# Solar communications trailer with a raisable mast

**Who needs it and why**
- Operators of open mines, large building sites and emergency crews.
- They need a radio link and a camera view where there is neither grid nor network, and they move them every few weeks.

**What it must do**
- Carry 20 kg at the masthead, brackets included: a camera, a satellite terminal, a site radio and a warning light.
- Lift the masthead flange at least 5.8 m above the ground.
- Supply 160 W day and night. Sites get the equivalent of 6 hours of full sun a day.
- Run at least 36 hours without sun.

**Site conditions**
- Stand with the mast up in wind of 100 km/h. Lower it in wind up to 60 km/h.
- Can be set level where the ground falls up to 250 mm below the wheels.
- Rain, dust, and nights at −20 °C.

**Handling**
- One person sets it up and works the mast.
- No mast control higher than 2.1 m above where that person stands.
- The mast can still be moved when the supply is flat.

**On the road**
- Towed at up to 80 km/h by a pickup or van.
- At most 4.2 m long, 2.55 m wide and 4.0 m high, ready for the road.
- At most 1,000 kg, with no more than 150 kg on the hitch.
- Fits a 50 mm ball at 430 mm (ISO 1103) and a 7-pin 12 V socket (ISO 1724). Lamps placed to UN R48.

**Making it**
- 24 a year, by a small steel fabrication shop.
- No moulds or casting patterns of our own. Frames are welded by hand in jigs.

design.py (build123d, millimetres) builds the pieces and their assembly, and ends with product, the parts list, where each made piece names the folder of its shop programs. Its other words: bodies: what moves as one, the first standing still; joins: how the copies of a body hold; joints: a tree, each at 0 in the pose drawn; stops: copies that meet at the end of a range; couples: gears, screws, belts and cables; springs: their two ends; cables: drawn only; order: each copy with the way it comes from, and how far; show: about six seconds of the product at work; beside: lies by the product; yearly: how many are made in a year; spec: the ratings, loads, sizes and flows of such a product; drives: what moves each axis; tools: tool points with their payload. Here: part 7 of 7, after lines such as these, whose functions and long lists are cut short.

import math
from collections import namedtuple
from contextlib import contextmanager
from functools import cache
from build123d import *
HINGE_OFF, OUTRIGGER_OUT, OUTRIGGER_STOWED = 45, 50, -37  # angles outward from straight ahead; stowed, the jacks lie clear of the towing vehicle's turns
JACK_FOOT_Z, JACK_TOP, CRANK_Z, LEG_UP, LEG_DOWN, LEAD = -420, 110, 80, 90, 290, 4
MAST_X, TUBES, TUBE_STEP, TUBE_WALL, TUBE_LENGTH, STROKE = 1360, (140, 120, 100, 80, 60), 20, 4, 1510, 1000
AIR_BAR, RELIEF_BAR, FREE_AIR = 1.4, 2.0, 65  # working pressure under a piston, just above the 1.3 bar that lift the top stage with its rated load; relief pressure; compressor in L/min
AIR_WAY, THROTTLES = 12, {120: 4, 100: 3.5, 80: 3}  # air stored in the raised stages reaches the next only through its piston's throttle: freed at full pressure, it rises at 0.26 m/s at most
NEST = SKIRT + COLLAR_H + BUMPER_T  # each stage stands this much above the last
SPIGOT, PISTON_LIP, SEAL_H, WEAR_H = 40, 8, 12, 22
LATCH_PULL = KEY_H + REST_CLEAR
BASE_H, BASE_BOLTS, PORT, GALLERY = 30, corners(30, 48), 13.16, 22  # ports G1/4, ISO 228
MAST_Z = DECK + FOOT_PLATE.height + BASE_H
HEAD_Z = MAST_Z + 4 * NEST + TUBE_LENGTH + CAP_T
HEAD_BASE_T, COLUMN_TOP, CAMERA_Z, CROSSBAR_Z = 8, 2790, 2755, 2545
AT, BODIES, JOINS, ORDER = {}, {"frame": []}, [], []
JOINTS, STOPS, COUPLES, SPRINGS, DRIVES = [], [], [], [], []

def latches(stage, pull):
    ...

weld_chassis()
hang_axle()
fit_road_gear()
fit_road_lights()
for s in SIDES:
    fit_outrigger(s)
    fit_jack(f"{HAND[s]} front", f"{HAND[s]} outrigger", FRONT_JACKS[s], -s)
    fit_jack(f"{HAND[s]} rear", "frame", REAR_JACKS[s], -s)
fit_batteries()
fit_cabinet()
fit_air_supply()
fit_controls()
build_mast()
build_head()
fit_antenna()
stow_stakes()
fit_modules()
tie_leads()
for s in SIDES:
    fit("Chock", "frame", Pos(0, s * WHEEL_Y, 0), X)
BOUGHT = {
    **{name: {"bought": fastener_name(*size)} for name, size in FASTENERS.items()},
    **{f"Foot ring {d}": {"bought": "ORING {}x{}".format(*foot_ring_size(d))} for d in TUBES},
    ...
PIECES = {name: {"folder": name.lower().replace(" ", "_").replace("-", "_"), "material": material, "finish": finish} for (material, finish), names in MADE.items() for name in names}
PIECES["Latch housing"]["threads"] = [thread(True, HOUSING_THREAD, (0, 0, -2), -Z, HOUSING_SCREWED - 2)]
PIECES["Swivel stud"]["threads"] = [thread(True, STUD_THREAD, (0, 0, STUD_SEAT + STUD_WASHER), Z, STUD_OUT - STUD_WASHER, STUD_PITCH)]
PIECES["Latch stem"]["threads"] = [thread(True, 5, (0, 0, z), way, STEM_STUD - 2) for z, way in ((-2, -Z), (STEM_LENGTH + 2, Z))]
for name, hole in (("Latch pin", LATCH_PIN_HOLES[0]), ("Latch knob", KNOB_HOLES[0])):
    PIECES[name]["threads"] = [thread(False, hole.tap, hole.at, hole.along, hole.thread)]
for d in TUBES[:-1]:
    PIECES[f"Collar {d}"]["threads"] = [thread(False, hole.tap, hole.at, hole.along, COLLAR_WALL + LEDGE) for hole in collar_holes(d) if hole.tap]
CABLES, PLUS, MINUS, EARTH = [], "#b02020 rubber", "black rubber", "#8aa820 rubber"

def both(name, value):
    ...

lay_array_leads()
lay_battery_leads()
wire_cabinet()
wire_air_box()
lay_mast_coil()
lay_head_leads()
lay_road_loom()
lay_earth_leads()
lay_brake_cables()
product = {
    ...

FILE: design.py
    "yearly": 24,
    "pieces": {**PIECES, **BOUGHT},
    "bodies": BODIES,
    "joins": JOINS,
    "joints": JOINTS,
    "stops": STOPS,
    "couples": COUPLES,
    "springs": SPRINGS,
    "drives": DRIVES,
    "tools": [{"on": "Head base-1", "at": [MAST_X, 0, HEAD_Z], "payload_kg": 20}],
    "order": ORDER,
    # 82 V, 11 A from the two modules in series: array leads, array isolator, charge controller.
    # 24 V, 500 Ah from two strings of two batteries: 60 A fuse, battery leads, 50 A breaker; from there to the charge controller, and to the 20 A mast breaker.
    #   From the controller's load output: 32 A load breaker, fused terminal block, and monitor 0.1 A, router 0.3 A, fan 0.1 A and converter 12 A, each on its twin lead.
    #   The router has its aerial on a twin coaxial lead.
    #   From the mast breaker, past the controller and its low-voltage cut-off: the air box on its supply cable, 14 A, and 90 A for a fifth of a second at each start.
    #   Air box: the contactor feeds the compressor (13 A), which drives all four mast stages through the check valve and the hose. The control board (1 A fuse)
    #   drives the contactor's coil, through the pressure switch, while "up" is held, and the vent valve while "down" is held; the key switch and the stop button each open its supply,
    #   so both drop out. A five-core cable runs to these four in the control box: out and back through key and stop, a common for the buttons, "up" and "down".
    # 56 V, 5 A from the converter: surge protector, mast coil, PoE switch in the head box.
    #   From the switch: camera with its pan and tilt motors 0.5 A, dish with its aiming motors 1.4 A, radio 0.2 A and beacon 0.1 A, each on its own lead.
    # 12 V, 1.3 A from the towing vehicle: road plug, road loom, both tail lamps, the number plate's lamp, both front lamps and, from these, both marker lamps.
    # Earth, 16 mm2: earth stake, bolt in the mast's foot plate, stud of the cabinet's back plate. The plate carries the door's strap and, by its rail, the surge protector,
    #   from which the mast coil's earth core runs to the lug in the head box. The modules are earthed to the rack by their serrated nuts.
    # Red and black pairs, the series links and the earth leads are single cores; every other lead carries both poles in one sheath.
    "cables": CABLES,
    "beside": ["Chock-1", "Chock-2"],
    "show": [
        {"move": {**both("front crank", -360 * LEG_UP / LEAD), **both("outrigger pin", 40)}, "seconds": 0.4},
        {"move": both("outrigger", OUTRIGGER_STOWED - OUTRIGGER_OUT), "seconds": 0.5},
        {"move": both("outrigger", 0), "seconds": 0.5},
        {"move": {**both("front crank", 0), **both("outrigger pin", 0), "antenna azimuth": 70, "antenna tilt": 8}, "seconds": 0.4},
        *[{"move": move, "seconds": seconds} for k in range(len(TUBES) - 1, 0, -1)
          for move, seconds in ((latches(k, LATCH_PULL), 0.1), ({f"stage {k}": STROKE}, 0.5), (latches(k, 0), 0.1))],
        {"move": {"camera pan": 150, "camera tilt": -30, "dish azimuth": -120, "dish tilt": 25}, "seconds": 1},
        {"move": {"camera pan": -90, "camera tilt": 20, "dish azimuth": 0, "dish tilt": 0}, "seconds": 1}],
    "spec": {
        "grams": 930000,
        "volts": 24, "watts": 160,
        "work": [{"drive": stage["joint"], "by": "fluid", "out": stage["joint"], "travel": STROKE, "newtons": 200, "rated": stage["rated"]} for stage in DRIVES if "stage" in stage["joint"]],
        # The top stage holds no air. 260 N is a wind of 100 km/h on the head
        "loads": [*[{"in": f"Mast tube {d}-1", "bar": RELIEF_BAR} for d in TUBES[:-1]], {"on": "Head column-1", "newtons": 260, "way": [1, 0, 0], "at": [MAST_X, 0, CAMERA_Z]}],
        "flows": [{"of": "air", "bar": RELIEF_BAR, "in": [MAST_X, 5 - TUBES[0] / 2, MAST_Z - BASE_H / 2], "out": [MAST_X, 0, MAST_Z + k * NEST + SPIGOT - 5], "bore": bore_d}
                  for k, bore_d in ((0, 6), (3, min(THROTTLES.values())))]},  # to the widest stage, and on through the throttles to the top one
}
